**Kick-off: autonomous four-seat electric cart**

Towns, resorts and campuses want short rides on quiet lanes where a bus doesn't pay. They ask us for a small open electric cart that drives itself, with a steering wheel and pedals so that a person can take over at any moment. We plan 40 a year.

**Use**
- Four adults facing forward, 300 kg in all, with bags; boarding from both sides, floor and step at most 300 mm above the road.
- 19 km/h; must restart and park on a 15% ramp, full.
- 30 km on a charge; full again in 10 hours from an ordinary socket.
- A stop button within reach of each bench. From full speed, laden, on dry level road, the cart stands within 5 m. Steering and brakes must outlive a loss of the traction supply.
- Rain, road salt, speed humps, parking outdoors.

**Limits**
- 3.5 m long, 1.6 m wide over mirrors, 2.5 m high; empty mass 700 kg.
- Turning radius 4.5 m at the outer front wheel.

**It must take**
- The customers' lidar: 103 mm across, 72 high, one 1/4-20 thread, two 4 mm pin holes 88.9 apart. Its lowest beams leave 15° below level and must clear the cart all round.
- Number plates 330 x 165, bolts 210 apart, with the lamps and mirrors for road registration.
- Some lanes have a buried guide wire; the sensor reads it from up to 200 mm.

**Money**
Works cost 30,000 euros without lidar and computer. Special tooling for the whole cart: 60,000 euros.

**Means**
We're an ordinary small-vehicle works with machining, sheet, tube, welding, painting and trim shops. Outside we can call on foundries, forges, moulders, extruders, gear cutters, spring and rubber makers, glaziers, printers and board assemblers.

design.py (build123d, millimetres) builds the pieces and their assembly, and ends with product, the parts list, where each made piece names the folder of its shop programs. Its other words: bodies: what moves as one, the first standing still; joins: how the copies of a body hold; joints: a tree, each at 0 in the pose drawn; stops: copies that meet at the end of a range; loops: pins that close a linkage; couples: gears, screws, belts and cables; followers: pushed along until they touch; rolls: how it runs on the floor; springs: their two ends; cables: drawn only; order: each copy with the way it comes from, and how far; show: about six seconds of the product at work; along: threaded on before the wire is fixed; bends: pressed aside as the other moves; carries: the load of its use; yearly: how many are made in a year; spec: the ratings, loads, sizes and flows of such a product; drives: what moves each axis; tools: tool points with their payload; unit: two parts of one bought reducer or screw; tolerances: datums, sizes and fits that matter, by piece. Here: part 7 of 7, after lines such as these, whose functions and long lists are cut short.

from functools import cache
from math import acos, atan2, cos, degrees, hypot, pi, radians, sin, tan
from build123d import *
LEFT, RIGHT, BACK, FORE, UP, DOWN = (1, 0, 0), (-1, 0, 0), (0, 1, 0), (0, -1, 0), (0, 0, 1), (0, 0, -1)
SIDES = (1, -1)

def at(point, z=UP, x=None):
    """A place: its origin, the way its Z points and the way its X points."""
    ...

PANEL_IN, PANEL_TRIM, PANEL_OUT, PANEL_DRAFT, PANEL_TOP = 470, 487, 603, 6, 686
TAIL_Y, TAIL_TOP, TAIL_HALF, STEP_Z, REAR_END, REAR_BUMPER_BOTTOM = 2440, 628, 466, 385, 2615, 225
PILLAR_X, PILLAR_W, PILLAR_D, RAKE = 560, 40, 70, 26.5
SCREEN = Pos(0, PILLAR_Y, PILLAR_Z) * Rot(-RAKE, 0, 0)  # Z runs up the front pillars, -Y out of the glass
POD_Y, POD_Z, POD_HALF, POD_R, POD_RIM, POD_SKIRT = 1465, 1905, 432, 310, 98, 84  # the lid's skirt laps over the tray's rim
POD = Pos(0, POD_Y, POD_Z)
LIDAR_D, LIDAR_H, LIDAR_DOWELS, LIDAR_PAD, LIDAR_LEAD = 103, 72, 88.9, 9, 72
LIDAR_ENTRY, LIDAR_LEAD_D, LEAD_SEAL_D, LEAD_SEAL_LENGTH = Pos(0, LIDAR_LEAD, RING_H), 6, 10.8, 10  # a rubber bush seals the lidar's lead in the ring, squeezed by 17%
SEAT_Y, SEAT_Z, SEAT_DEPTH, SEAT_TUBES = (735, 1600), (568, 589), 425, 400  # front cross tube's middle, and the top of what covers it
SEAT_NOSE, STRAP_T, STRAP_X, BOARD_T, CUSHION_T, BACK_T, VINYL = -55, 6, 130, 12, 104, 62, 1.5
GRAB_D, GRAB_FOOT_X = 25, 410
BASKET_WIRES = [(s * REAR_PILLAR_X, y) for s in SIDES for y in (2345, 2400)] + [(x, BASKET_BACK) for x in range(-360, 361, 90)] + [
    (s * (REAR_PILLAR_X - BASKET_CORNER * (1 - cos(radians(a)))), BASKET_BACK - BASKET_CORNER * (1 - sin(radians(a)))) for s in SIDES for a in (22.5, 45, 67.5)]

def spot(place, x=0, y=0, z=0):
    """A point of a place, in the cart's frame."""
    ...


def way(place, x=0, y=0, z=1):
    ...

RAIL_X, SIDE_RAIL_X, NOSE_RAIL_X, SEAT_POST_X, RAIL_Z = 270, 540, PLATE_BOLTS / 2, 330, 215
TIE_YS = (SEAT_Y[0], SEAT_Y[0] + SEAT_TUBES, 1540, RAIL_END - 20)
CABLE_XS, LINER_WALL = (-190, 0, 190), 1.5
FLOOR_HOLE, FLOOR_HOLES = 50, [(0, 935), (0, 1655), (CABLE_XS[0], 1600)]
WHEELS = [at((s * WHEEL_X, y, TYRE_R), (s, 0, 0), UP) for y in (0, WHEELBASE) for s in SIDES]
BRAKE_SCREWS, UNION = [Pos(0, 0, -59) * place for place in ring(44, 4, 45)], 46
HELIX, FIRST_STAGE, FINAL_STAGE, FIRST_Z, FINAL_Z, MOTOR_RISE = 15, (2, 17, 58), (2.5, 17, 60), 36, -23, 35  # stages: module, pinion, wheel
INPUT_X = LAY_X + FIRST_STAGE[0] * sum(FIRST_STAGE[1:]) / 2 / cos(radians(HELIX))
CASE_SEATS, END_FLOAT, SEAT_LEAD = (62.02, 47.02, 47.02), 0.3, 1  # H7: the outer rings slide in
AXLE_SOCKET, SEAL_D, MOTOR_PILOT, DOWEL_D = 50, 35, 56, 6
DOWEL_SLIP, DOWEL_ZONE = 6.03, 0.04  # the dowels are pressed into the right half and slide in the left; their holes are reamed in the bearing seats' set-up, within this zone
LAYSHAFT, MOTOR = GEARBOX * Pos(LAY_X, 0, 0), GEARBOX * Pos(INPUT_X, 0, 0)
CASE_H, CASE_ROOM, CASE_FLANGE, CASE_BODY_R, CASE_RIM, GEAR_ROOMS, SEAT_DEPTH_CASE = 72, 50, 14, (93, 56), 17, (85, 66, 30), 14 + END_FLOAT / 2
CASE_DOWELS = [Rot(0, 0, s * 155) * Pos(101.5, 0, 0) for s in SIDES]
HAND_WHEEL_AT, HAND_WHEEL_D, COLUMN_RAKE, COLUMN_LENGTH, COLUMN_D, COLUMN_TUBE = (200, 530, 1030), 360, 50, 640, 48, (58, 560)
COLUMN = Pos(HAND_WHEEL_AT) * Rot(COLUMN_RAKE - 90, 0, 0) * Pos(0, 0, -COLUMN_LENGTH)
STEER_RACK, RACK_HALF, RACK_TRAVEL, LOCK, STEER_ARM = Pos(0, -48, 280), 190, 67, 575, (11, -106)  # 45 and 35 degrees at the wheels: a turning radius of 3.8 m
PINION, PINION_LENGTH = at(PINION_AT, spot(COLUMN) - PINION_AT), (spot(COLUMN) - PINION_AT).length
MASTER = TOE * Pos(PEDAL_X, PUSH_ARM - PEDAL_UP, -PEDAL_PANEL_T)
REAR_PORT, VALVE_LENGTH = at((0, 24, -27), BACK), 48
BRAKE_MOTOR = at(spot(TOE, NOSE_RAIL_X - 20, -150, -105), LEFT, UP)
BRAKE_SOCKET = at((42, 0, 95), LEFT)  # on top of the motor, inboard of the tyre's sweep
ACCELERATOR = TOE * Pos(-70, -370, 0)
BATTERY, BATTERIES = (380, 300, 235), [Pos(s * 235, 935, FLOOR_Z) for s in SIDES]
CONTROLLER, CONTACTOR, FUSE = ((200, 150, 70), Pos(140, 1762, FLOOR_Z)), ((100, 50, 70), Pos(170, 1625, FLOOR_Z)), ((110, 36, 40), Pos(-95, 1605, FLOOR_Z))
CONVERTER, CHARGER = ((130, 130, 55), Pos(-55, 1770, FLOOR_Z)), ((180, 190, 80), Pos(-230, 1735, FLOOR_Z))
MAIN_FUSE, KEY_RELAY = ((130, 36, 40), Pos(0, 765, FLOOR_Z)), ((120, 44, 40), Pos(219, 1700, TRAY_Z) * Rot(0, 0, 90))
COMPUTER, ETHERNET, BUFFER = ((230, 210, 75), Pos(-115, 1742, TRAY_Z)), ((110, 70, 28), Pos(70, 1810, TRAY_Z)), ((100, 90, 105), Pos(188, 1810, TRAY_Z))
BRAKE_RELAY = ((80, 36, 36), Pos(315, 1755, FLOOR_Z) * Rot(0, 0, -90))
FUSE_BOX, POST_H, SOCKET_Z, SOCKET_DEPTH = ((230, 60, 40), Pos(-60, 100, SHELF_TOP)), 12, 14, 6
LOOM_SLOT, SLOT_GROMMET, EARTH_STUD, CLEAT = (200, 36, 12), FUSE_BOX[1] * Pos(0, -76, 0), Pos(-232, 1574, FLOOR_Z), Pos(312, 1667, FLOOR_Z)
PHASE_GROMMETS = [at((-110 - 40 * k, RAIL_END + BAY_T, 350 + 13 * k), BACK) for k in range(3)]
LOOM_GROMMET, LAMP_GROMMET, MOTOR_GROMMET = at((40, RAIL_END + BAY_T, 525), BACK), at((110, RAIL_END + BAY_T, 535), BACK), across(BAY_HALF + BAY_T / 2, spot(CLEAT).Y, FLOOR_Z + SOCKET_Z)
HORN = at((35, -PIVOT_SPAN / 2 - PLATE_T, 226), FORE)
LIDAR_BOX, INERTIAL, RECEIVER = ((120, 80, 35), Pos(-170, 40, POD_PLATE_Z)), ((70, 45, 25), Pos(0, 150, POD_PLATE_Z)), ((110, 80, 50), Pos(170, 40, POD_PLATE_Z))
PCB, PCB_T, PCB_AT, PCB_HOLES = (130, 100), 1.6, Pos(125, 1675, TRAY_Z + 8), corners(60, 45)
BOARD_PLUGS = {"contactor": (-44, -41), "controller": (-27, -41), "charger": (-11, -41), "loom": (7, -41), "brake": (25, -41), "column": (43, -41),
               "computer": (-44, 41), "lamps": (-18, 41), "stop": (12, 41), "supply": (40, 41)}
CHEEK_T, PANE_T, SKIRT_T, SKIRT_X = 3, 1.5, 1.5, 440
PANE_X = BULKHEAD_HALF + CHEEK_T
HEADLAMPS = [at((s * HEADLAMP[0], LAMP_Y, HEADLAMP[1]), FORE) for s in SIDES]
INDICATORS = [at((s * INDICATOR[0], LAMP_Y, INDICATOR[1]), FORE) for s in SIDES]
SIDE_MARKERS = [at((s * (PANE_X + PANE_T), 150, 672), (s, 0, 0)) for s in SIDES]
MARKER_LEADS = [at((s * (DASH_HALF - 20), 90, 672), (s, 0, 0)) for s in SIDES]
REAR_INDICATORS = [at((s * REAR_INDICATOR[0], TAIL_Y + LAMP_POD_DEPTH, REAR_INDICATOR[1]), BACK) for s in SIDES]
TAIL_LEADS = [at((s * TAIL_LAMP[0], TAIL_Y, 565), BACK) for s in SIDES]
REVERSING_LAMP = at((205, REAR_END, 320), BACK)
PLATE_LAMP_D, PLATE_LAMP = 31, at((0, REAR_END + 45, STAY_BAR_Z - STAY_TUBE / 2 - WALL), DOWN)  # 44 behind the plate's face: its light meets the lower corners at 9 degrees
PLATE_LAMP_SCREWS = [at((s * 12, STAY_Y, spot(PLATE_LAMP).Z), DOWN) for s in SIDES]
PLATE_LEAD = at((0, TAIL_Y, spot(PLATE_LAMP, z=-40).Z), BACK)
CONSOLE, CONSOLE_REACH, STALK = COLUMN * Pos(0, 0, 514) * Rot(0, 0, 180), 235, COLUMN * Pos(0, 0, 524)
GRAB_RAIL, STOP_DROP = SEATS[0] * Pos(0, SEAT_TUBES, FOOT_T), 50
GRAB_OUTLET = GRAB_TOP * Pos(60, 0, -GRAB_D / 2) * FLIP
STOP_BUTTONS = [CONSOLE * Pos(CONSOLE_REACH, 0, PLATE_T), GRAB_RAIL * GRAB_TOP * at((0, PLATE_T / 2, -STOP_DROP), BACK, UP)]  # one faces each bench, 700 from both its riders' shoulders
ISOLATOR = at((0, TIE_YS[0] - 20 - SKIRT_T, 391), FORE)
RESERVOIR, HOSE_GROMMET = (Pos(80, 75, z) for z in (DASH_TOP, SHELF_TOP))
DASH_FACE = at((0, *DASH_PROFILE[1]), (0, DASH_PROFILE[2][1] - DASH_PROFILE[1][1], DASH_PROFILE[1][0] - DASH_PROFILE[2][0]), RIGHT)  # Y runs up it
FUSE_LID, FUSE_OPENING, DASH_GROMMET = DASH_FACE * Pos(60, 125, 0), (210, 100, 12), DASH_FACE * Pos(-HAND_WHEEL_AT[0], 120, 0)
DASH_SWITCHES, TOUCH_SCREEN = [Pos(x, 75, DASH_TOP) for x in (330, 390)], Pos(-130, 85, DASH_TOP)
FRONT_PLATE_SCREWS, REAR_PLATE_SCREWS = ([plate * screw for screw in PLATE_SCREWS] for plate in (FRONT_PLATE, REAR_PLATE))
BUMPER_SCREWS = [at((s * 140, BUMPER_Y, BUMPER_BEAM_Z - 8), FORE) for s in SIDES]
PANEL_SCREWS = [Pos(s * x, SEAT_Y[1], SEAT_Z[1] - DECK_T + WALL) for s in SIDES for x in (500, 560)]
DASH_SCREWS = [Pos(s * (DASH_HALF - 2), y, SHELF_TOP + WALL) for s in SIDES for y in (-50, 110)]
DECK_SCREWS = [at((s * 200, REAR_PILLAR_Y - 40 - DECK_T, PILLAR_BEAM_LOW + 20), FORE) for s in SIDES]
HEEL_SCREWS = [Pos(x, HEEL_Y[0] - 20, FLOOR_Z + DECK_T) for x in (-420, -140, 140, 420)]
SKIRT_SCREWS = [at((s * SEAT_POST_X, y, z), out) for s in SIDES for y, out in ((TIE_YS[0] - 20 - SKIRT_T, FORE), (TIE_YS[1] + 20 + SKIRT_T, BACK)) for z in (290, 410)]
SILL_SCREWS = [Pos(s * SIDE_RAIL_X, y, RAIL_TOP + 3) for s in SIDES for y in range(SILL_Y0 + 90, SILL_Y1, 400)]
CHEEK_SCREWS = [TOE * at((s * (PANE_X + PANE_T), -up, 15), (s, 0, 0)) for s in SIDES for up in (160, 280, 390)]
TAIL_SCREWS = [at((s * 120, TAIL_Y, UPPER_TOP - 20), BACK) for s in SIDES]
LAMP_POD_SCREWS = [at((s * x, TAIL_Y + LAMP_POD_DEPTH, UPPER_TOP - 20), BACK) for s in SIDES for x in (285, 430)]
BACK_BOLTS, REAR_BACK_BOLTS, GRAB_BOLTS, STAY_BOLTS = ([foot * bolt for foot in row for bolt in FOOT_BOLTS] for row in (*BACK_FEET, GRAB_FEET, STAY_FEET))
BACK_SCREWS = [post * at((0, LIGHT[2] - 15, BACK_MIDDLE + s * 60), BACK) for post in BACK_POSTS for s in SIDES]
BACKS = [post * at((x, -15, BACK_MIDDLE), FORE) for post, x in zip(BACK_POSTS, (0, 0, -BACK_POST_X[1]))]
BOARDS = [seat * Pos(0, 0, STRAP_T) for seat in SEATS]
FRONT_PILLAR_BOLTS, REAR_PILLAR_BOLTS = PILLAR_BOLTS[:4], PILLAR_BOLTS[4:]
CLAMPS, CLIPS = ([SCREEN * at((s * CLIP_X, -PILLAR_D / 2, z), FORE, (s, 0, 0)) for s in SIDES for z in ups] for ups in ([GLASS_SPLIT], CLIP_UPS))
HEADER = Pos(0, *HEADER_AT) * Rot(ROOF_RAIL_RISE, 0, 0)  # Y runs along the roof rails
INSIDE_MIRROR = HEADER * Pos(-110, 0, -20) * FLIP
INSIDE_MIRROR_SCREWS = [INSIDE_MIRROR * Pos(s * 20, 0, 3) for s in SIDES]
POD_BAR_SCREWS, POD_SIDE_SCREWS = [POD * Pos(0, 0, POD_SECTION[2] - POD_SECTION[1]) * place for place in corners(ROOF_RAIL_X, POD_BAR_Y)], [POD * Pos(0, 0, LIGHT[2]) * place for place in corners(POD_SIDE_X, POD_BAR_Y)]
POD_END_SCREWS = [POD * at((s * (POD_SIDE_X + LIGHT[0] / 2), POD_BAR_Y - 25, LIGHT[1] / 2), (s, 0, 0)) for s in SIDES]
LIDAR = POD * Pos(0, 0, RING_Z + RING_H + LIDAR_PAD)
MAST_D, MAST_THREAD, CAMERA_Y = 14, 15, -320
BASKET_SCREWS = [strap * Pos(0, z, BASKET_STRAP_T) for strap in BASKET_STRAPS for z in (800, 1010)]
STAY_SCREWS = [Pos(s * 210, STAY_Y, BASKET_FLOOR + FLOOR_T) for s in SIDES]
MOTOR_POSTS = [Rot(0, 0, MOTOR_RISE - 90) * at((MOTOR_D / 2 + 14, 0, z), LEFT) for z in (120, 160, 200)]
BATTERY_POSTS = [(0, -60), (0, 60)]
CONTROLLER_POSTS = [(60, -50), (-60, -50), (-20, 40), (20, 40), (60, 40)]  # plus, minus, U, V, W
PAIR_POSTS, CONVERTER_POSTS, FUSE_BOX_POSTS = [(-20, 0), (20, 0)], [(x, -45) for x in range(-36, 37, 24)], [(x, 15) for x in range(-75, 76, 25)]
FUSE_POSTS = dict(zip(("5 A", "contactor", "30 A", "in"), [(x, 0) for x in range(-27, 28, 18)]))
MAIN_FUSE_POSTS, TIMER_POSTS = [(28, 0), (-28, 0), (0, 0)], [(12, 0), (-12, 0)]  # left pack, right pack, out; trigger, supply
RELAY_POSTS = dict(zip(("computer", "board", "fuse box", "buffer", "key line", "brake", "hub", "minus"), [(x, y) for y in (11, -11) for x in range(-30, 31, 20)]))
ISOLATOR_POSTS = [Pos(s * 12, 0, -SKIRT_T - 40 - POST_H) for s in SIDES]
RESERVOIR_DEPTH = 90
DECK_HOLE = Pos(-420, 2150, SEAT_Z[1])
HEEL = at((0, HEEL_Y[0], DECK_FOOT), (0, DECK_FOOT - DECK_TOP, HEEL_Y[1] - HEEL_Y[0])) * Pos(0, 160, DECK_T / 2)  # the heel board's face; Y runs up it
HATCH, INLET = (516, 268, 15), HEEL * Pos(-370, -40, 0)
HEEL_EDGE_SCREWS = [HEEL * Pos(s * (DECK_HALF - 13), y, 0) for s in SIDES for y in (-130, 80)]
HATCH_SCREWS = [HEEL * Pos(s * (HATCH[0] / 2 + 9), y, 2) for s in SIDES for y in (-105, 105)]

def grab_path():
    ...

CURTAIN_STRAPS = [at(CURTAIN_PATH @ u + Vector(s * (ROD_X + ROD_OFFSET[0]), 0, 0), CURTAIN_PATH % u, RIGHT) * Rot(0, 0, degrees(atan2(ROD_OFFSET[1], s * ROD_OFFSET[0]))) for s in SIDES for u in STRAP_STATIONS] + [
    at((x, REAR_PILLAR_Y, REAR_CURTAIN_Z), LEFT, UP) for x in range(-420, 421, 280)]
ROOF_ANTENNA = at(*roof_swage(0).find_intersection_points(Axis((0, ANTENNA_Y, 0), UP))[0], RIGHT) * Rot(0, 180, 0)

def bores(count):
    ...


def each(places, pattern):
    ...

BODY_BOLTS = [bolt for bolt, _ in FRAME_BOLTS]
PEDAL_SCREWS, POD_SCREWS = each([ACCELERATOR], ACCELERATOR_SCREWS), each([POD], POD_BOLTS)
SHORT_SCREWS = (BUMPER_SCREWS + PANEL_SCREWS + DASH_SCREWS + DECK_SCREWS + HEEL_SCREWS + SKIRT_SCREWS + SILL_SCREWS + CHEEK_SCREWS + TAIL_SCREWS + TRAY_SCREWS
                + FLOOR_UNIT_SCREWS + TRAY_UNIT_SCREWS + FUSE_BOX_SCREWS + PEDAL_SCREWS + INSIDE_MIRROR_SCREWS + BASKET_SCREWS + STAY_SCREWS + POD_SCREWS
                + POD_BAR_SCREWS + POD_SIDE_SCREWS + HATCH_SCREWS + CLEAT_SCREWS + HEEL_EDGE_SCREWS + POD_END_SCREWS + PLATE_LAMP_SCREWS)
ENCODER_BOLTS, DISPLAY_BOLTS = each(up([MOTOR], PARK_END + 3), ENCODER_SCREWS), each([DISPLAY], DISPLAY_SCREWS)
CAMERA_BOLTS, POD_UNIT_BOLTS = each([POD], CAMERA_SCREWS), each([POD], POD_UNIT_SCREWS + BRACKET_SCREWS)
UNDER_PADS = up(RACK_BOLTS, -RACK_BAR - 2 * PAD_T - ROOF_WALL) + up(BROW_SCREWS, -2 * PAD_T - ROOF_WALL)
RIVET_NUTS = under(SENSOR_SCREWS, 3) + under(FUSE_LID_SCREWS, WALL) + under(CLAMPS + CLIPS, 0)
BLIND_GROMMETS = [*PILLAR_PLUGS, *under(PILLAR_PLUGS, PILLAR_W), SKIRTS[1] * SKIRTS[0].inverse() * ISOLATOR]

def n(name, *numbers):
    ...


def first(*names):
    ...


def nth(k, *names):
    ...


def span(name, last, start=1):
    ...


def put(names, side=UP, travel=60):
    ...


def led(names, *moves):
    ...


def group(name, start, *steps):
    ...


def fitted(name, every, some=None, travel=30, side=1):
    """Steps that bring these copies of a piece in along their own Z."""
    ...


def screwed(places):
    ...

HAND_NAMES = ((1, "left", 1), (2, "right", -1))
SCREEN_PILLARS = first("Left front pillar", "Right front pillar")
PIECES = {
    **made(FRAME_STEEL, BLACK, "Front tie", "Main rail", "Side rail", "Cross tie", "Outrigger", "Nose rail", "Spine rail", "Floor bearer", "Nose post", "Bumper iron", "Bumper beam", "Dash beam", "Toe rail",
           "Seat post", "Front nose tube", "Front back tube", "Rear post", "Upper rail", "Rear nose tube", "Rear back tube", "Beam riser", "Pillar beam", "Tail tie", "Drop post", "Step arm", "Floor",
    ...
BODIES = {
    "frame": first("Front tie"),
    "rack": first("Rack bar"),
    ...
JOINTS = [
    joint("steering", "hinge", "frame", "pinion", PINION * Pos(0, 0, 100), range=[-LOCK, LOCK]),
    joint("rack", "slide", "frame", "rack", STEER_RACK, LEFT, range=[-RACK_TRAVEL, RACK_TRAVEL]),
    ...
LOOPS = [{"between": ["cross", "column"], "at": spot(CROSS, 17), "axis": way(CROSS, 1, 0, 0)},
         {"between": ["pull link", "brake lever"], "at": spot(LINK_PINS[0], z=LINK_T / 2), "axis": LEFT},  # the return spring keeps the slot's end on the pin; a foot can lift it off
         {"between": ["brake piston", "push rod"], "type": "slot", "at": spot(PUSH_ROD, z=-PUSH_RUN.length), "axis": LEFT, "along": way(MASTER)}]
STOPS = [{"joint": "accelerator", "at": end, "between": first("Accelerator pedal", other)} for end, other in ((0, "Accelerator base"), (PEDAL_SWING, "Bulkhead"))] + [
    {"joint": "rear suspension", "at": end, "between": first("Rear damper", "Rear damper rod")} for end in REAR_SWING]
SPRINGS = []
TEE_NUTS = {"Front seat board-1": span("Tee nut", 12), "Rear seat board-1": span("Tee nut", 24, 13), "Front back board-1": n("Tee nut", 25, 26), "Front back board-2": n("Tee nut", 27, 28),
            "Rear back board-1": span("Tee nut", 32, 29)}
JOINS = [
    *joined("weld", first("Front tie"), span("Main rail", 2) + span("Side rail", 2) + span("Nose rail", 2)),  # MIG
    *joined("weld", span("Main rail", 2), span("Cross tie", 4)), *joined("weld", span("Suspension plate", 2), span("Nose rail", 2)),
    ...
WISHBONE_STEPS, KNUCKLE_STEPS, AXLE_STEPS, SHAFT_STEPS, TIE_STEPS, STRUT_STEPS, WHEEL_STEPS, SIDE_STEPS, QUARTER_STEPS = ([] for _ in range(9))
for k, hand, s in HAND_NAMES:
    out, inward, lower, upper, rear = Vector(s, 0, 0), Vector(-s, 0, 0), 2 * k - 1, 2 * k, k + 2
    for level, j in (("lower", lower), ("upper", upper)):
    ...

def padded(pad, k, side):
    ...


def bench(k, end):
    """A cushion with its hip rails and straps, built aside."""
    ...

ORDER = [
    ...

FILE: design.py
    put(["@front skirt"], FORE, 225), put(n("Pedestal skirt", 2), BACK, 225), *screwed(SKIRT_SCREWS), put(["@sill left"], LEFT), put(["@sill right"], RIGHT), *screwed(SILL_SCREWS),
    put(n("Side reflector", 1), LEFT), put(n("Side reflector", 2), RIGHT), put(first("Pedestal top"), UP, 150),
    group("dash", "Dash-1", put(first("Reservoir", "Direction switch", "Key switch", "Touch screen"), UP, 100), put(span("Switch nut", 3) + first("Reservoir nut"), DOWN, 100), put(n("Panel grommet", 3) + n("Rivet nut", 3, 4), way(DASH_FACE))),
    put(["@dash"]), *screwed(DASH_SCREWS), put(first("Fuse lid"), way(DASH_FACE), 20), put(n("Button screw", 13, 14), way(DASH_FACE), 20),
    group("rear deck", "Rear deck-1", put(n("Panel grommet", 2)), put(first("Charging inlet"), way(HEEL)), put(first("Inlet nut"), -way(HEEL))),
    put(["@rear deck"], UP, 460), *screwed(HEEL_SCREWS + DECK_SCREWS), put(first("Service hatch"), way(HEEL)), *screwed(HATCH_SCREWS + HEEL_EDGE_SCREWS), *SIDE_STEPS, *screwed(PANEL_SCREWS),
    group("rear bumper", "Rear bumper-1", put(n("Signal lamp", 5) + span("Rear reflector", 2) + n("Number plate", 2), BACK), put(n("Signal lamp nut", 5), FORE), put(span("Button screw", 2), BACK), put(span("Plate nut", 2), FORE)), led(["@rear bumper"], (0, 0, 5), (0, 220, 0)),
    put(first("Tail panel"), BACK, 340), *screwed(TAIL_SCREWS), put(first("Lead grommet"), BACK, 15),
    *[step for k, hand, _ in HAND_NAMES for step in (group(f"lamp pod {hand}", f"{hand.title()} lamp pod-1", put([f"Tail lamp-{k}", f"Signal lamp-{k + 2}"], BACK),
                                                           put([f"Tail lamp nut-{k}", f"Signal lamp nut-{k + 2}"], FORE)), put([f"@lamp pod {hand}"], BACK))], *screwed(LAMP_POD_SCREWS),
    # Benches
    *bench(1, "Front"), *bench(2, "Rear"), *screwed(BODY_BOLTS[24:28]),
    *[step for k in range(1, 5) for step in (group(f"back post {k}", f"Foot plate-{k}", put(n("Back post", k))), put([f"@back post {k}"]))], *screwed(BODY_BOLTS[12:16] + BODY_BOLTS[20:24]),
    group("grab rail", "Grab rail-1", put(n("Foot plate", 5, 6) + first("Stop plate"), DOWN), put(first("Outlet liner"), DOWN, 15), put(n("Stop button", 2), BACK), put(n("Switch nut", 5), FORE)), put(["@grab rail"]), *screwed(BODY_BOLTS[16:20]),
    *[step for pad, k, screws in (("Front back", 1, BACK_SCREWS[:2]), ("Front back", 2, BACK_SCREWS[2:4]), ("Rear back", 1, BACK_SCREWS[4:])) for step in (
        group(f"{pad.lower()} {k}", f"{pad} board-{k}", put(TEE_NUTS[f"{pad} board-{k}"], way(BACKS[0])), *padded(pad, k, way(BACKS[0]))),
        put([f"@{pad.lower()} {k}"], way(BACKS[0])), *fitted("Pad screw", BACK_SCREWS, screws, 48))],
    # Canopy
    group("canopy", "Rear header-1", put(span("Rear pillar", 2), DOWN), put(span("Roof rail", 2), FORE), put(span("Roof bow", 3)), put(first("Front header"), way(HEADER, 0, -1, 0)),
          put(SCREEN_PILLARS, FORE, 100), put(span("Pillar foot", 4), DOWN), *[led(n("Curtain rod", k), (0, 90, -120)) for k in (1, 2)], put(first("Rear curtain rod"), BACK), put(first("Display hanger"), FORE, 20),
          put(span("Roof spacer", 6)), put(span("Brow post", 2), way(HEADER)), put(span("Glass rest", 2) + span("Rivet nut", len(RIVET_NUTS), 5), way(CLAMPS[0])), put(span("Curtain track", 2), FORE, 20)),
    put(["@canopy"], UP, 520), *screwed(FRONT_PILLAR_BOLTS), *screwed(REAR_PILLAR_BOLTS), *fitted("Blind grommet", BLIND_GROMMETS, travel=15), *QUARTER_STEPS, *screwed(CHEEK_SCREWS),
    group("cowl", "Cowl-1", put(span("Headlamp", 2) + span("Signal lamp", 2), FORE, 120), put(span("Headlamp nut", 2) + span("Signal lamp nut", 2), BACK, 25)), put(["@cowl"], FORE, 600), put(span("Button screw", 8, 3), FORE, 20),
    put(first("Front bumper"), FORE, 180), *screwed(BUMPER_SCREWS), put(first("Plate holder"), FORE), put(first("Number plate"), FORE), *screwed(FRONT_PLATE_SCREWS),
    put(first("Display"), BACK), *screwed(DISPLAY_BOLTS), put(first("Inside mirror"), way(INSIDE_MIRROR), 30), *fitted("Short screw", SHORT_SCREWS, INSIDE_MIRROR_SCREWS, 350),

    group("windshield", "Windshield bar-1", put(n("Bar gasket", 1), -way(SCREEN)), put(n("Bar gasket", 2), way(SCREEN)),
          put(first("Lower glass"), -way(SCREEN)), put(first("Upper glass"), way(SCREEN)), put(n("Cross channel", 1), -way(SCREEN)), put(n("Cross channel", 2), way(SCREEN)),
          put(n("Side channel", 1), LEFT), put(n("Side channel", 2), RIGHT), put(first("Windshield tab"), -way(SCREEN))),
    *[put(names, way(CLAMPS[0])) for names in (["@windshield"], span("Bar clamp", 2) + span("Glass clip", len(CLIPS)), span("Clamp screw", 2) + span("Clip screw", len(CLIPS)))],
    *[put(nth(k, "Side curtain", "Curtain end"), (s, 0, 0), 120) for k, _, s in HAND_NAMES], put(first("Rear curtain"), BACK, 120), {"put": span("Curtain strap", len(CURTAIN_STRAPS)), "in_place": "tied"},
    put(span("Roof washer", 8)), put(span("Roof pad", 8)), put(first("Roof"), UP, 260), *fitted("Roof sleeve", UNDER_PADS), put(span("Roof pad", 14, 9) + first("Roof grommet")),
    *[put(names, way(HEADER)) for names in (n("Roof pad", 15, 16), span("Brow washer", 2), span("Brow screw", 2))], put(span("Rack rail", 2)), put(span("Rack bolt", 6), UP, 70),
    put(n("Rack cap", 1, 3), FORE, 20), put(n("Rack cap", 2, 4), BACK, 20), put(first("Roof antenna")),
    # Basket
    group("stay", "Stay bar-1", put(span("Stay leg", 2), DOWN), put(span("Stay foot", 2), DOWN), put(span("Stay post", 2)), put(first("Stay top")),
          put(first("Lamp bracket"), DOWN), *screwed(PLATE_LAMP_SCREWS), put(first("Plate lamp"), DOWN), put(first("Plate lamp nut"))), put(["@stay"]), *screwed(STAY_BOLTS),
    group("basket", "Basket frame-1", put(first("Basket floor"), DOWN), put(span("Basket wire", len(BASKET_WIRES))), put(first("Basket rim")), put(span("Basket strap", 2), FORE), put(first("Left basket brace", "Right basket brace"))),
    put(["@basket"], BACK, 340), *screwed(BASKET_SCREWS + STAY_SCREWS),
    # Sensor pod
    group("cameras", "Camera bracket-1", put(span("Camera", 2), FORE), *screwed(CAMERA_BOLTS)),
    group("pod plate", "Pod plate-1", put(span("Mast pillar", 4) + span("Lid post", 4)), put(span("Mast screw", 8), DOWN), put(first("Lidar interface", "Inertial unit", "Satellite receiver")), put(["@cameras"]), put(span("Pod screw", len(POD_UNIT_BOLTS)))),
    group("lidar", "Lidar ring-1", put(first("Lidar dowel", "Diamond pin", "Lead seal")), put(first("Lidar base", "Lidar rotor", "Lidar window")), put(first("Lidar screw", "Ring seal"), DOWN, 70)),
    group("pod lid", "Pod lid-1", put(first("Turret"))),
    group("pod", "Pod tray-1", put(span("Pod bar", 2), DOWN), put(first("Panel grommet", "Pod pane"), UP, 110), put(first("Pod seal"), DOWN, 60), put(["@pod plate"], UP, 110), *screwed(POD_SCREWS), put(n("Pod side bar", 1), LEFT), put(n("Pod side bar", 2), RIGHT), *fitted("Short screw", SHORT_SCREWS, POD_SIDE_SCREWS, 48),
          put(span("Side bar cap", 2), FORE, 20), *screwed(POD_END_SCREWS), put(["@lidar"]), put(span("Ring screw", 4), UP, 70), put(["@pod lid"], UP, 280), put(span("Button screw", 12, 9))),
    put(["@pod"]), *fitted("Short screw", SHORT_SCREWS, POD_BAR_SCREWS, 48),
    *WHEEL_STEPS,
]


def cable(d, *corners, finish="black rubber"):
    """A cable by way of its corners, bent at 3.3 diameters; a body's name holds for the corners after it."""
    body, spots, through = "frame", [], []
    for corner in corners:
        if isinstance(corner, str):
            body = corner
        else:
            spots.append((body, Vector(corner)))
    for (_, before), (body, p), (_, after) in zip(spots, spots[1:], spots[2:]):
        a, b = (p - before).normalized(), (after - p).normalized()
        reach = max(3.3 * d * tan(radians(a.get_angle(b)) / 2), d)
        through += [[body, p - a * reach, a], [body, p + b * reach, b]]
    return {"d": d, "finish": finish, "through": [[*spots[0], (spots[1][1] - spots[0][1]).normalized()], *through, [*spots[-1], (spots[-1][1] - spots[-2][1]).normalized()]]}


def post(unit, where, d):
    """Where a lug lies on a unit's terminal."""
    return spot(unit[1], *where, unit[0][2] + POST_H + d / 2 - 1)


def socket(unit, x, out, z=None):
    """From a unit's socket straight out, and then up or down to a height."""
    start, corner = (spot(unit[1], x, y - unit[0][1] / 2, SOCKET_Z) for y in (SOCKET_DEPTH, -out))
    return [start, corner] + ([(corner.X, corner.Y, z)] if z else [])


def rising(start, z):
    return [start, (start.X, start.Y, z)]


def plug(name, z):
    return rising(spot(PCB_AT, *BOARD_PLUGS[name], PCB_T), z)


def behind(place, back, out):
    """Straight into the back of a lamp or switch."""
    return [spot(place, z=-back - out), spot(place, z=-back)]


def from_fuse_box(k, z):
    return socket(FUSE_BOX, 13 * k - 84, 50, z)


def forward(dx, dz, z):
    """Down through the floor, forward through the ties and up behind the toe board."""
    x, y = CABLE_XS[0] + dx, FLOOR_HOLES[2][1] - dz
    return [(x, y, z), (x, y, RAIL_Z + dz), (x, 330, RAIL_Z + dz), (x, 180, 490)]


def off_tray(high, dx, dz, z):
    """Over the tray's front edge, and forward."""
    return [(CABLE_XS[0] + dx, 1570, high), (CABLE_XS[0] + dx, 1570, 380), *forward(dx, dz, z)]


def into_dash(x):
    """Up through the shelf's slot, past the fuse box."""
    return [(x, spot(SLOT_GROMMET).Y + 8, z) for z in (550, 715)]


def to_key(s):
    return [*into_dash(12 + 6 * s), *rising(spot(DASH_SWITCHES[1], 6 * s, 0, -40), 735)[::-1]]


def to_brake_motor(s):
    """Across ahead of the pull link, and down into the motor's socket."""
    end = spot(BRAKE_MOTOR * BRAKE_SOCKET, 0, 8 * s)
    return [(-60, 140, 420 + 5 * s), (end.X, 140, 420 + 5 * s), *rising(end, 420 + 5 * s)[::-1]]


def to_roof(dx):
    """Up the right rear pillar and inboard under the roof bows."""
    x, y, inner = spot(DECK_HOLE).X, spot(DECK_HOLE).Y + dx, PILLAR_W / 2 - PILLAR_X + 5
    return [(dx - 150, 2060, 525), (-200, y, 562), (x, y, 562), (x, y, 720), (inner, 2272 + dx, 800), (inner, 2272 + dx, 1742), (dx - 385, 2272 + dx, 1742)]


def through(place, k=0, count=1, reach=40):
    """Straight out through the k-th bore of a grommet."""
    return [spot(place * bores(count)[k], z=z) for z in (-reach, reach)]


def from_relay(name, z):
    return rising(post(KEY_RELAY, RELAY_POSTS[name], 2), z)


def down_column(s):
    """Down one side of the column and through the dash."""
    return [*[spot(COLUMN, s * (COLUMN_D / 2 + 4), 0, z) for z in (460, 260)], *[spot(DASH_GROMMET, -3 * s, 0, z) for z in (40, -32)]]


def up_grab_rail():
    """Inside the rail, from its left foot to the outlet under its top."""
    return [spot(GRAB_RAIL, *(edge @ u)) for edge in grab_path().order_edges()[1:4:2] for u in (0, 0.33, 0.67, 1)] + [spot(GRAB_RAIL * GRAB_OUTLET, z=z) for z in (-GRAB_D / 2, STOP_DROP - GRAB_D / 2)]


RED, ORANGE, PIPE = {"finish": "#b3261e plastic"}, {"finish": "#e2711d plastic"}, {"finish": "steel"}
PACKS = [(BATTERY, place) for place in BATTERIES]
HUB, MOTION_SENSOR, ANTENNA = ((size, POD * place) for size, place in (LIDAR_BOX, INERTIAL, RECEIVER))
FUSED, MINUS = post(FUSE, FUSE_POSTS["30 A"], 5), post(CONTROLLER, CONTROLLER_POSTS[1], 5)
UNIONS = [wheel * Pos(UNION, -s * UNION, 0) for wheel, s in zip(WHEELS, SIDES * 2)]

# Mains: the fused inlet feeds the charger; its earth pin has a lead of its own to a stud in the floor, which is masked before coating.
# Rails: 51.2 V from the two batteries, each by its own 150 A fuse in the pedestal, through the isolator to the busbar; from there by the contactor to the motor controller,
# by the 30 A fuse to the charger and the converter, and by the 5 A fuse to the key; 13.8 V, 50 A from the converter to the buffer battery, and from there by the key relay to every 12 V load;
# 5 V, 0.2 A on the interface board.
# Key line: one pole of the key switch wakes the motor controller, which precharges its link before the board closes the contactor, enables the converter, and triggers the key relay.
# That relay's coil and timer live on the buffer battery, and hold 60 s after the key line dies: key, key fuse, isolator or a pack's trip leave steering, brakes, computer and lamps
# powered, 65 A at most for the 2 s of the stop. After that nothing draws current.
# Traction motor, 275 A peak: motor controller, three 35 mm2 cables. Its encoder: the controller's input. Its brake, 2.3 A: the brake relay, which the controller's brake output
# triggers through the contactor's auxiliary contact.
# Steering motor, 30 A, and brake motor, 15 A, with their own drivers and encoders: fuse box, a power and CAN cable each.
# Accelerator, brake pressure switch, guide sensor, dash and column switches, horn, touch screen and front lamps: fuse box, a lead each; their signals reach the interface board by the loom.
# Stop circuit: two channels, each through a contact of both stop buttons, which have a cable and a sealed plug each; the key's other pole and the charger's interlock lie in the first.
# One channel's relay switches the plus, the other's the minus, of the contactor's coil and of the brake motor's run input. The board reads both loops and both outputs, tries each relay alone
# at every start, and drops both if they disagree or the controller or the computer falls silent.
# Lidar, cameras, inertial unit and receiver, 22 W with their interface: a lead each, and one Ethernet cable to the hub's 60 W port. Display: computer. Rear lamps: interface board.
# Cables are tied to the frame every 300, and run in corrugated conduit under the floor; neither is drawn
CABLES = [
    cable(11, *[post(pack, BATTERY_POSTS[1], 11) for pack in PACKS]),
    *[cable(11, post(pack, BATTERY_POSTS[0], 11), (end[0], 850, 498), (end[0], 850, 303), post(MAIN_FUSE, end, 11), **RED) for pack, end in zip(PACKS, MAIN_FUSE_POSTS)],
    cable(11, post(MAIN_FUSE, MAIN_FUSE_POSTS[2], 11), (12, 820, 303), *behind(ISOLATOR * ISOLATOR_POSTS[0], 0, 53), **RED),
    cable(11, spot(ISOLATOR * ISOLATOR_POSTS[1]), (-7, 935, 391), (-7, 935, RAIL_Z), (-7, 1655, RAIL_Z), (-7, 1655, 303), post(FUSE, FUSE_POSTS["in"], 11), **RED),
    cable(11, post(PACKS[0], BATTERY_POSTS[1], 11), (120, 935, 498), (7, 935, 498), (7, 935, RAIL_Z), (7, 1655, RAIL_Z), (7, 1655, 333), post(CONTROLLER, CONTROLLER_POSTS[1], 11)),
    cable(11, post(FUSE, FUSE_POSTS["contactor"], 11), (-104, 1550, 303), (150, 1550, 333), post(CONTACTOR, PAIR_POSTS[0], 11), **RED),
    cable(11, post(CONTACTOR, PAIR_POSTS[1], 11), post(CONTROLLER, CONTROLLER_POSTS[0], 11), **RED),
    *[cable(11, post(CONTROLLER, phase, 11), (spot(end).X - 50, 1825, spot(hole).Z), spot(hole, z=-56), spot(hole, z=50), (spot(hole).X, 2060 + 14 * k, 465), "rear axle", spot(end, -65 - 14 * k, 0, 8), spot(end, z=4.5), **ORANGE)
      for k, (phase, hole, end) in enumerate(zip(CONTROLLER_POSTS[2:], PHASE_GROMMETS, each([MOTOR], MOTOR_POSTS)))],
    cable(5, *socket(CONTROLLER, -35, 105), *socket(CONTACTOR, -15, 18)[::-1]),
    cable(4, *socket(CONTACTOR, 15, 18), (235, 1582, 261), (235, 1650, 296), post(BRAKE_RELAY, TIMER_POSTS[0], 4)),
    cable(5, *from_relay("brake", 475), *rising(post(BRAKE_RELAY, TIMER_POSTS[1], 2), 475)[::-1]),
    cable(5, *socket(BRAKE_RELAY, 0, 35), (262, 1673, 261), *through(MOTOR_GROMMET, 0, 2, 24), (425, 1760, 275), "rear axle", (342, 1900, 356), spot(MOTOR * Rot(0, 0, MOTOR_RISE), 65, 0, 342)),
    cable(5, *socket(CONTROLLER, 54, 26), *through(MOTOR_GROMMET, 1, 2, 34), (435, 1765, 275), "rear axle", (372, 1900, 356), spot(MOTOR * Rot(0, 0, MOTOR_RISE), 24, 0, 372)),
    cable(8, *behind(INLET, 20, 40)[::-1], (-370, 1700, 385), *rising(spot(CHARGER[1], -20, -35, CHARGER[0][2]), 385)[::-1]),
    cable(4, *behind(INLET * Pos(10, 0, 0), 20, 20)[::-1], *rising(spot(EARTH_STUD, 5, 0, 8), 300)[::-1], finish="#6f9a1e plastic"),
    cable(5, *socket(CHARGER, 58, 16, 320), (-110, 1640, 320), FUSED, **RED),
    cable(5, *socket(CHARGER, 0, 16, 375), (80, 1660, 375), MINUS),
    cable(5, post(CONVERTER, CONVERTER_POSTS[0], 5), (-91, 1690, 315), FUSED, **RED),
    cable(5, post(CONVERTER, CONVERTER_POSTS[3], 5), (30, 1725, 330), MINUS),
    cable(7, post(CONVERTER, CONVERTER_POSTS[1], 7), (-67, 1775, 355), (22, 1740, 355), (22, 1740, 522), (110, 1810, 522), post(BUFFER, PAIR_POSTS[0], 7), **RED),
    *[cable(7, *from_relay(name, 522), post(BUFFER, pole, 7), **colour) for name, pole, colour in zip(("buffer", "minus"), PAIR_POSTS, (RED, {}))],
    cable(7, post(CONVERTER, CONVERTER_POSTS[2], 7), (-43, 1765, 340), (34, 1740, 340), (34, 1740, 522), (208, 1755, 522), post(BUFFER, PAIR_POSTS[1], 7)),
    cable(7, *from_relay("fuse box", 515), *off_tray(515, -8, -6, 330), *from_fuse_box(0, 540)[::-1], **RED),
    cable(7, post(CONVERTER, CONVERTER_POSTS[2], 7), (-43, 1685, 355), *forward(-4, 6, 355), *from_fuse_box(1, 540)[::-1]),
    cable(9, *plug("loom", 475), *off_tray(475, 7, 0, 300), *from_fuse_box(2, 540)[::-1]),
    cable(5, *from_relay("board", 478), *plug("supply", 478)[::-1]),
    cable(6, *from_relay("computer", 490), *socket(COMPUTER, 80, 26, 490)[::-1]),
    cable(5, *from_relay("hub", 505), *socket(ETHERNET, 22, 20, 505)[::-1]),
    cable(3, *rising(post(FUSE, FUSE_POSTS["5 A"], 2), 320), *forward(4, -11, 320), *to_key(-1), **RED),
    cable(3, *from_relay("key line", 503), *off_tray(503, -1, -12, 335), *to_key(1)),
    *[cable(3, *from_relay("key line", 470), (x, 1633, 470), (x, 1633, 345), *socket(unit, pin, 14, 345)[::-1]) for x, unit, pin in ((32, CONTROLLER, -65), (25, CONVERTER, 30))],
    cable(4, *plug("charger", 455), (28, 1616, 455), (28, 1616, 365), *socket(CHARGER, 30, 16, 365)[::-1]),
    cable(4, *plug("computer", 455), (10, 1615, 455), *socket(COMPUTER, 60, 18, 455)[::-1]),
    cable(5, *socket(COMPUTER, 40, 38), (5, 1595, 416), (5, 1757, 416), *socket(ETHERNET, -22, 18)[::-1]),
    cable(5, *plug("controller", 445), (35, 1625, 445), (35, 1625, 260), *socket(CONTROLLER, -50, 26)[::-1]),
    cable(4, *plug("contactor", 435), (22, 1625, 435), (22, 1625, 290), (60, 1568, 260), *socket(CONTACTOR, 0, 32)[::-1]),
    cable(4, *plug("stop", 470), (28, 1731, 470), (28, 1731, 370), (0, 1667, 350), (0, 1667, RAIL_Z - 11), (0, 923, RAIL_Z - 11), (0, 923, 515), (GRAB_FOOT_X, TIE_YS[1], 500), *up_grab_rail(), spot(STOP_BUTTONS[1], 0, spot(GRAB_OUTLET).X, -60), *behind(STOP_BUTTONS[1], 40, 20)),
    *[cable(5, *plug("lamps", 535), *through(LAMP_GROMMET, k, 2), (s * 110, 2340, 535), (s * 200, 2340, 565), *behind(lead, -8, 108)) for k, (s, lead) in enumerate(zip(SIDES, TAIL_LEADS))],
    *[cable(4, (s * 395, TAIL_Y + 6, 555), spot(lamp, z=-22)) for s, lamp in zip(SIDES, REAR_INDICATORS)],
    cable(4, *[spot(TAIL_LEADS[0], -6, 0, z) for z in (8, -65)], *[(0, TAIL_Y - 65, z) for z in (565, spot(PLATE_LEAD).Z)], *behind(PLATE_LAMP, 20, 20)),  # the plate lamp is lit with the left tail lamp
    cable(4, *plug("lamps", 535), *through(LOOM_GROMMET, 2, 3), (118, 2340, 535), (205, 2340, 320), spot(REVERSING_LAMP, z=-20)),
    cable(8, *socket(ETHERNET, 0, 26, 525), *through(LOOM_GROMMET, 0, 3), *to_roof(4), (-381, 1130, 1742), (0, 1130, 1790), (0, 1130, 1877), (0, 1265, 1877), (0, 1265, 1965), *socket(HUB, -28, 70)[::-1]),
    cable(6, *socket(COMPUTER, -40, 26, 500), *through(LOOM_GROMMET, 1, 3), *to_roof(-5), (-390, 680, 1742), (-390, 520, 1650), (-390, 490, 1610)),
    cable(10, *from_fuse_box(4, 520), *behind(PINION * at((-120, -97, 145), LEFT), 0, 60)),
    cable(8, *from_fuse_box(5, 560), (-70, 140, 520), *to_brake_motor(1)),
    cable(4, *plug("brake", 462), *off_tray(462, -12, 3, 315)[:-1], (-202, 215, 415), *to_brake_motor(-1)),
    cable(5, *from_fuse_box(3, 570), spot(ACCELERATOR, -60, 0, -50), spot(ACCELERATOR, -60, 0, 22), spot(ACCELERATOR, -22, 0, 22)),
    cable(4, *from_fuse_box(11, 540), spot(MASTER, -45, 0, -80), spot(MASTER, -16, 0, -80)),
    cable(5, *from_fuse_box(8, 560), (-23, -130, 400), (-23, -130, RAIL_Z - 30)),
    *[cable(5, *from_fuse_box(k, z), (from_fuse_box(k, z)[0].X, y, z), (spot(lamp).X, y, z), *behind(lamp, 20, 25)) for lamp, k, y, z in zip(HEADLAMPS + INDICATORS, (9, 7, 10, 6), (-110, -110, -98, -98), (578, 578, 588, 588))],
    *[cable(4, *rising(post(FUSE_BOX, gland, 2), z), *rising(spot(switch, z=-back), z)[::-1]) for gland, switch, back, z in zip(FUSE_BOX_POSTS[1:], (TOUCH_SCREEN, *DASH_SWITCHES), (14, 40, 40), (760, 745, 735))],
    cable(4, *plug("column", 490), *off_tray(490, 4, 11, 315), *into_dash(-8), *down_column(-1)[::-1], *behind(STOP_BUTTONS[0], 40, 20)),
    cable(4, spot(STALK, 55), spot(STALK, 55, 0, -40), *down_column(1), *rising(post(FUSE_BOX, FUSE_BOX_POSTS[5], 2), 716)[::-1]),
    cable(4, *from_fuse_box(13, 560), (35, -100, 480), spot(HORN, 0, 36, 19)),
    *[cable(4, *rising(post(FUSE_BOX, gland, 2), 720), spot(hole, z=-60), spot(hole, z=28), *behind(lamp, 20, 21)) for gland, hole, lamp in zip(FUSE_BOX_POSTS[::-5], MARKER_LEADS, SIDE_MARKERS)],
    cable(LIDAR_LEAD_D, spot(LIDAR, 0, LIDAR_D / 2, 9), spot(LIDAR, 0, LIDAR_LEAD, 9), spot(POD, 0, LIDAR_LEAD, 70), spot(POD, -120, LIDAR_LEAD, 70), *socket(HUB, 18, 36, POD_Z + 70)[::-1]),
    *[cable(5, *rising(spot(POD, s * 40, CAMERA_Y - 12, 63), POD_Z + 90), spot(POD, s * 40, -230, 90), *socket(HUB, x, 60)[::-1]) for s, x in zip(SIDES, (-4, -16))],
    cable(4, *socket(MOTION_SENSOR, 0, 150), *socket(HUB, 28, 22)[::-1]),
    cable(5, *socket(ANTENNA, 0, 66), *socket(HUB, 7, 66)[::-1]),
    cable(3, spot(ROOF_ANTENNA, 0, 30, 4), (6, 900, 1838), (6, 1090, 1856), (6, 1265, 1862), (6, 1265, 1965), *socket(ANTENNA, -20, 40)[::-1]),
    *[cable(4, *[(s * (PANE_X + x), y, z) for x, y, z in ((PANE_T, 340, 380), (12, 345, 360), (10, spread, 270), (10, spread, 215), (0, 375, 198))], finish="white plastic") for s in SIDES for spread in (355, 392)],  # the curtains' tie cords
    cable(5, *[(x, 1646, SEAT_Z[1] + STRAP_T / 2) for x in (PANEL_OUT - 60, PANEL_OUT + 5)], *[(PANEL_OUT + 5, y, z) for y, z in ((1635, 543), (1658, 490), (1620, 455))]),
    cable(10, spot(RESERVOIR, z=-RESERVOIR_DEPTH), spot(HOSE_GROMMET, z=-25), spot(MASTER, 0, -58, -75)),
    *[cable(6, spot(MASTER, 0, 16, z), spot(MASTER, 0, 60, z), (s * 240, 150, 440), (s * 250, 105, 300), f"knuckle {hand}", *behind(UNIONS[k - 1], 70, 60)) for (k, hand, s), z in zip(HAND_NAMES, (-45, -60))],
    cable(5, spot(MASTER * REAR_PORT, z=VALVE_LENGTH), spot(MASTER * REAR_PORT, z=VALVE_LENGTH + 25), (100, 205, 425), (150, 205, 425), (190, 330, 290), (190, 330, RAIL_Z), (190, 1900, RAIL_Z),
          "rear axle", (135, 2020, 215), (135, 2094, 235), (135, 2094, 300), spot(WHEELS[2], UNION, UNION, -70), **PIPE),
    cable(5, "rear axle", *behind(UNIONS[2], 70, 35)[::-1], (410, 2150, 300), (200, 2150, 300), (120, 2190, 385), (-120, 2190, 385), (-200, 2150, 300), (-410, 2150, 300), *behind(UNIONS[3], 70, 35), **PIPE),
]

product = {
    "name": "Autonomous four-seat electric cart",
    "yearly": 40,
    "pieces": PIECES,
    "bodies": BODIES,
    "joins": JOINS,
    "joints": JOINTS,
    "loops": LOOPS,
    "stops": STOPS,
    "springs": SPRINGS,
    "couples": [
        {"follows": "rack", "drive": "steering", "ratio": RACK_TRAVEL / LOCK, "between": first("Rack bar", "Steering pinion"), "unit": True},
        {"follows": "layshaft", "drive": "final drive", "ratio": -FINAL_STAGE[2] / FINAL_STAGE[1], "between": first("Layshaft", "Final gear")},
        {"follows": "motor", "drive": "layshaft", "ratio": -FIRST_STAGE[2] / FIRST_STAGE[1], "between": first("Input shaft", "Lay gear")},
        *[{"follows": f"rear wheel {hand}", "drive": "final drive", "ratio": 1, "between": [f"Side gear-{k}", "Differential case-1"], "unit": True} for k, hand, _ in HAND_NAMES],  # in a bend only the mean of the two wheels keeps this ratio
    ],
    "followers": [{"joint": "brake piston", "between": first("Brake piston", "Push rod"), "toward": 1}],
    "bends": [[f"Bellows-{k}", other] for k in (1, 2) for other in (f"Tie rod-{k}", "Rack bar-1")] + [nth(k, f"{end} bump rubber", f"{end} damper") for end in ("Front", "Rear") for k in (1, 2)],
    "rolls": {"along": FORE, "wheels": [[f"{end} wheel {hand}", f"Tyre-{j + k}"] for end, j in (("front", 0), ("rear", 2)) for k, hand, _ in HAND_NAMES], "driven_by": "rear wheel left"},
    "drives": [
        {"joint": "final drive", "by": first("Motor stator", "Motor rotor"), "rated": 160, "peak": 455, "speed": 1190, "brake": True},
        {"joint": "steering", "by": first("Steering motor", "Steering motor shaft"), "rated": 30, "peak": 45, "speed": 480},
        {"joint": "brake", "by": first("Brake motor", "Brake motor shaft"), "rated": 20, "peak": 40, "speed": 200},
        {"joint": "lidar", "by": first("Lidar base", "Lidar rotor"), "rated": 0.02, "peak": 0.05, "speed": 3600},
    ],
    "tools": [{"on": f"{end} seat board-1", "at": spot(board, 0, 180, BOARD_T + CUSHION_T), "payload_kg": 150} for end, board in zip(("Front", "Rear"), BOARDS)],
    "carries": [{"on": first(f"{end} seat board"), "newtons": 1500} for end in ("Front", "Rear")],
    "cables": CABLES,
    "order": ORDER,
    "show": [
        {"light": True, "move": {"lidar": 360}, "seconds": 0.5},
        {"move": {"final drive": 360, "lidar": 1800}, "seconds": 2, "steady": True},
        {"move": {"front suspension left": 4, "front suspension right": 4, "lidar": 1980}, "seconds": 0.3},
        {"move": {"brake": 50, "front suspension left": 0, "front suspension right": 0, "rear suspension": 1.8, "lidar": 2160}, "seconds": 0.3},
        {"move": {"brake": 0, "rear suspension": 0, "steering": LOCK, "front suspension left": 3, "lidar": 2880}, "seconds": 1.5},
        {"move": {"steering": -LOCK, "front suspension left": 0, "front suspension right": 3, "lidar": 4320}, "seconds": 3},
        {"move": {"steering": 0, "front suspension right": 0, "final drive": 540, "accelerator": 12, "lidar": 5040}, "seconds": 1},
    ],
    "tolerances": {f"{hand} gear case": {
        "general": "ISO 2768-mK",
        "datums": [(-CASE_BODY_R[0], 0, 0), *((x, seat / 2, CASE_ROOM + SEAT_DEPTH_CASE / 2) for x, seat in zip((0, INPUT_X), CASE_SEATS[::2]))],  # the joint face, the axle's seat, the input shaft's seat
        "features": [{"at": spot(dowel, z=CASE_FLANGE / 2), "d": d, "size": "H7", "position": DOWEL_ZONE} for dowel in CASE_DOWELS],
    } for hand, d in (("Left", DOWEL_SLIP), ("Right", DOWEL_D))},
    "spec": {"grams": 590000, "volts": 51.2, "size": [1469, 3153, 2258]},
}
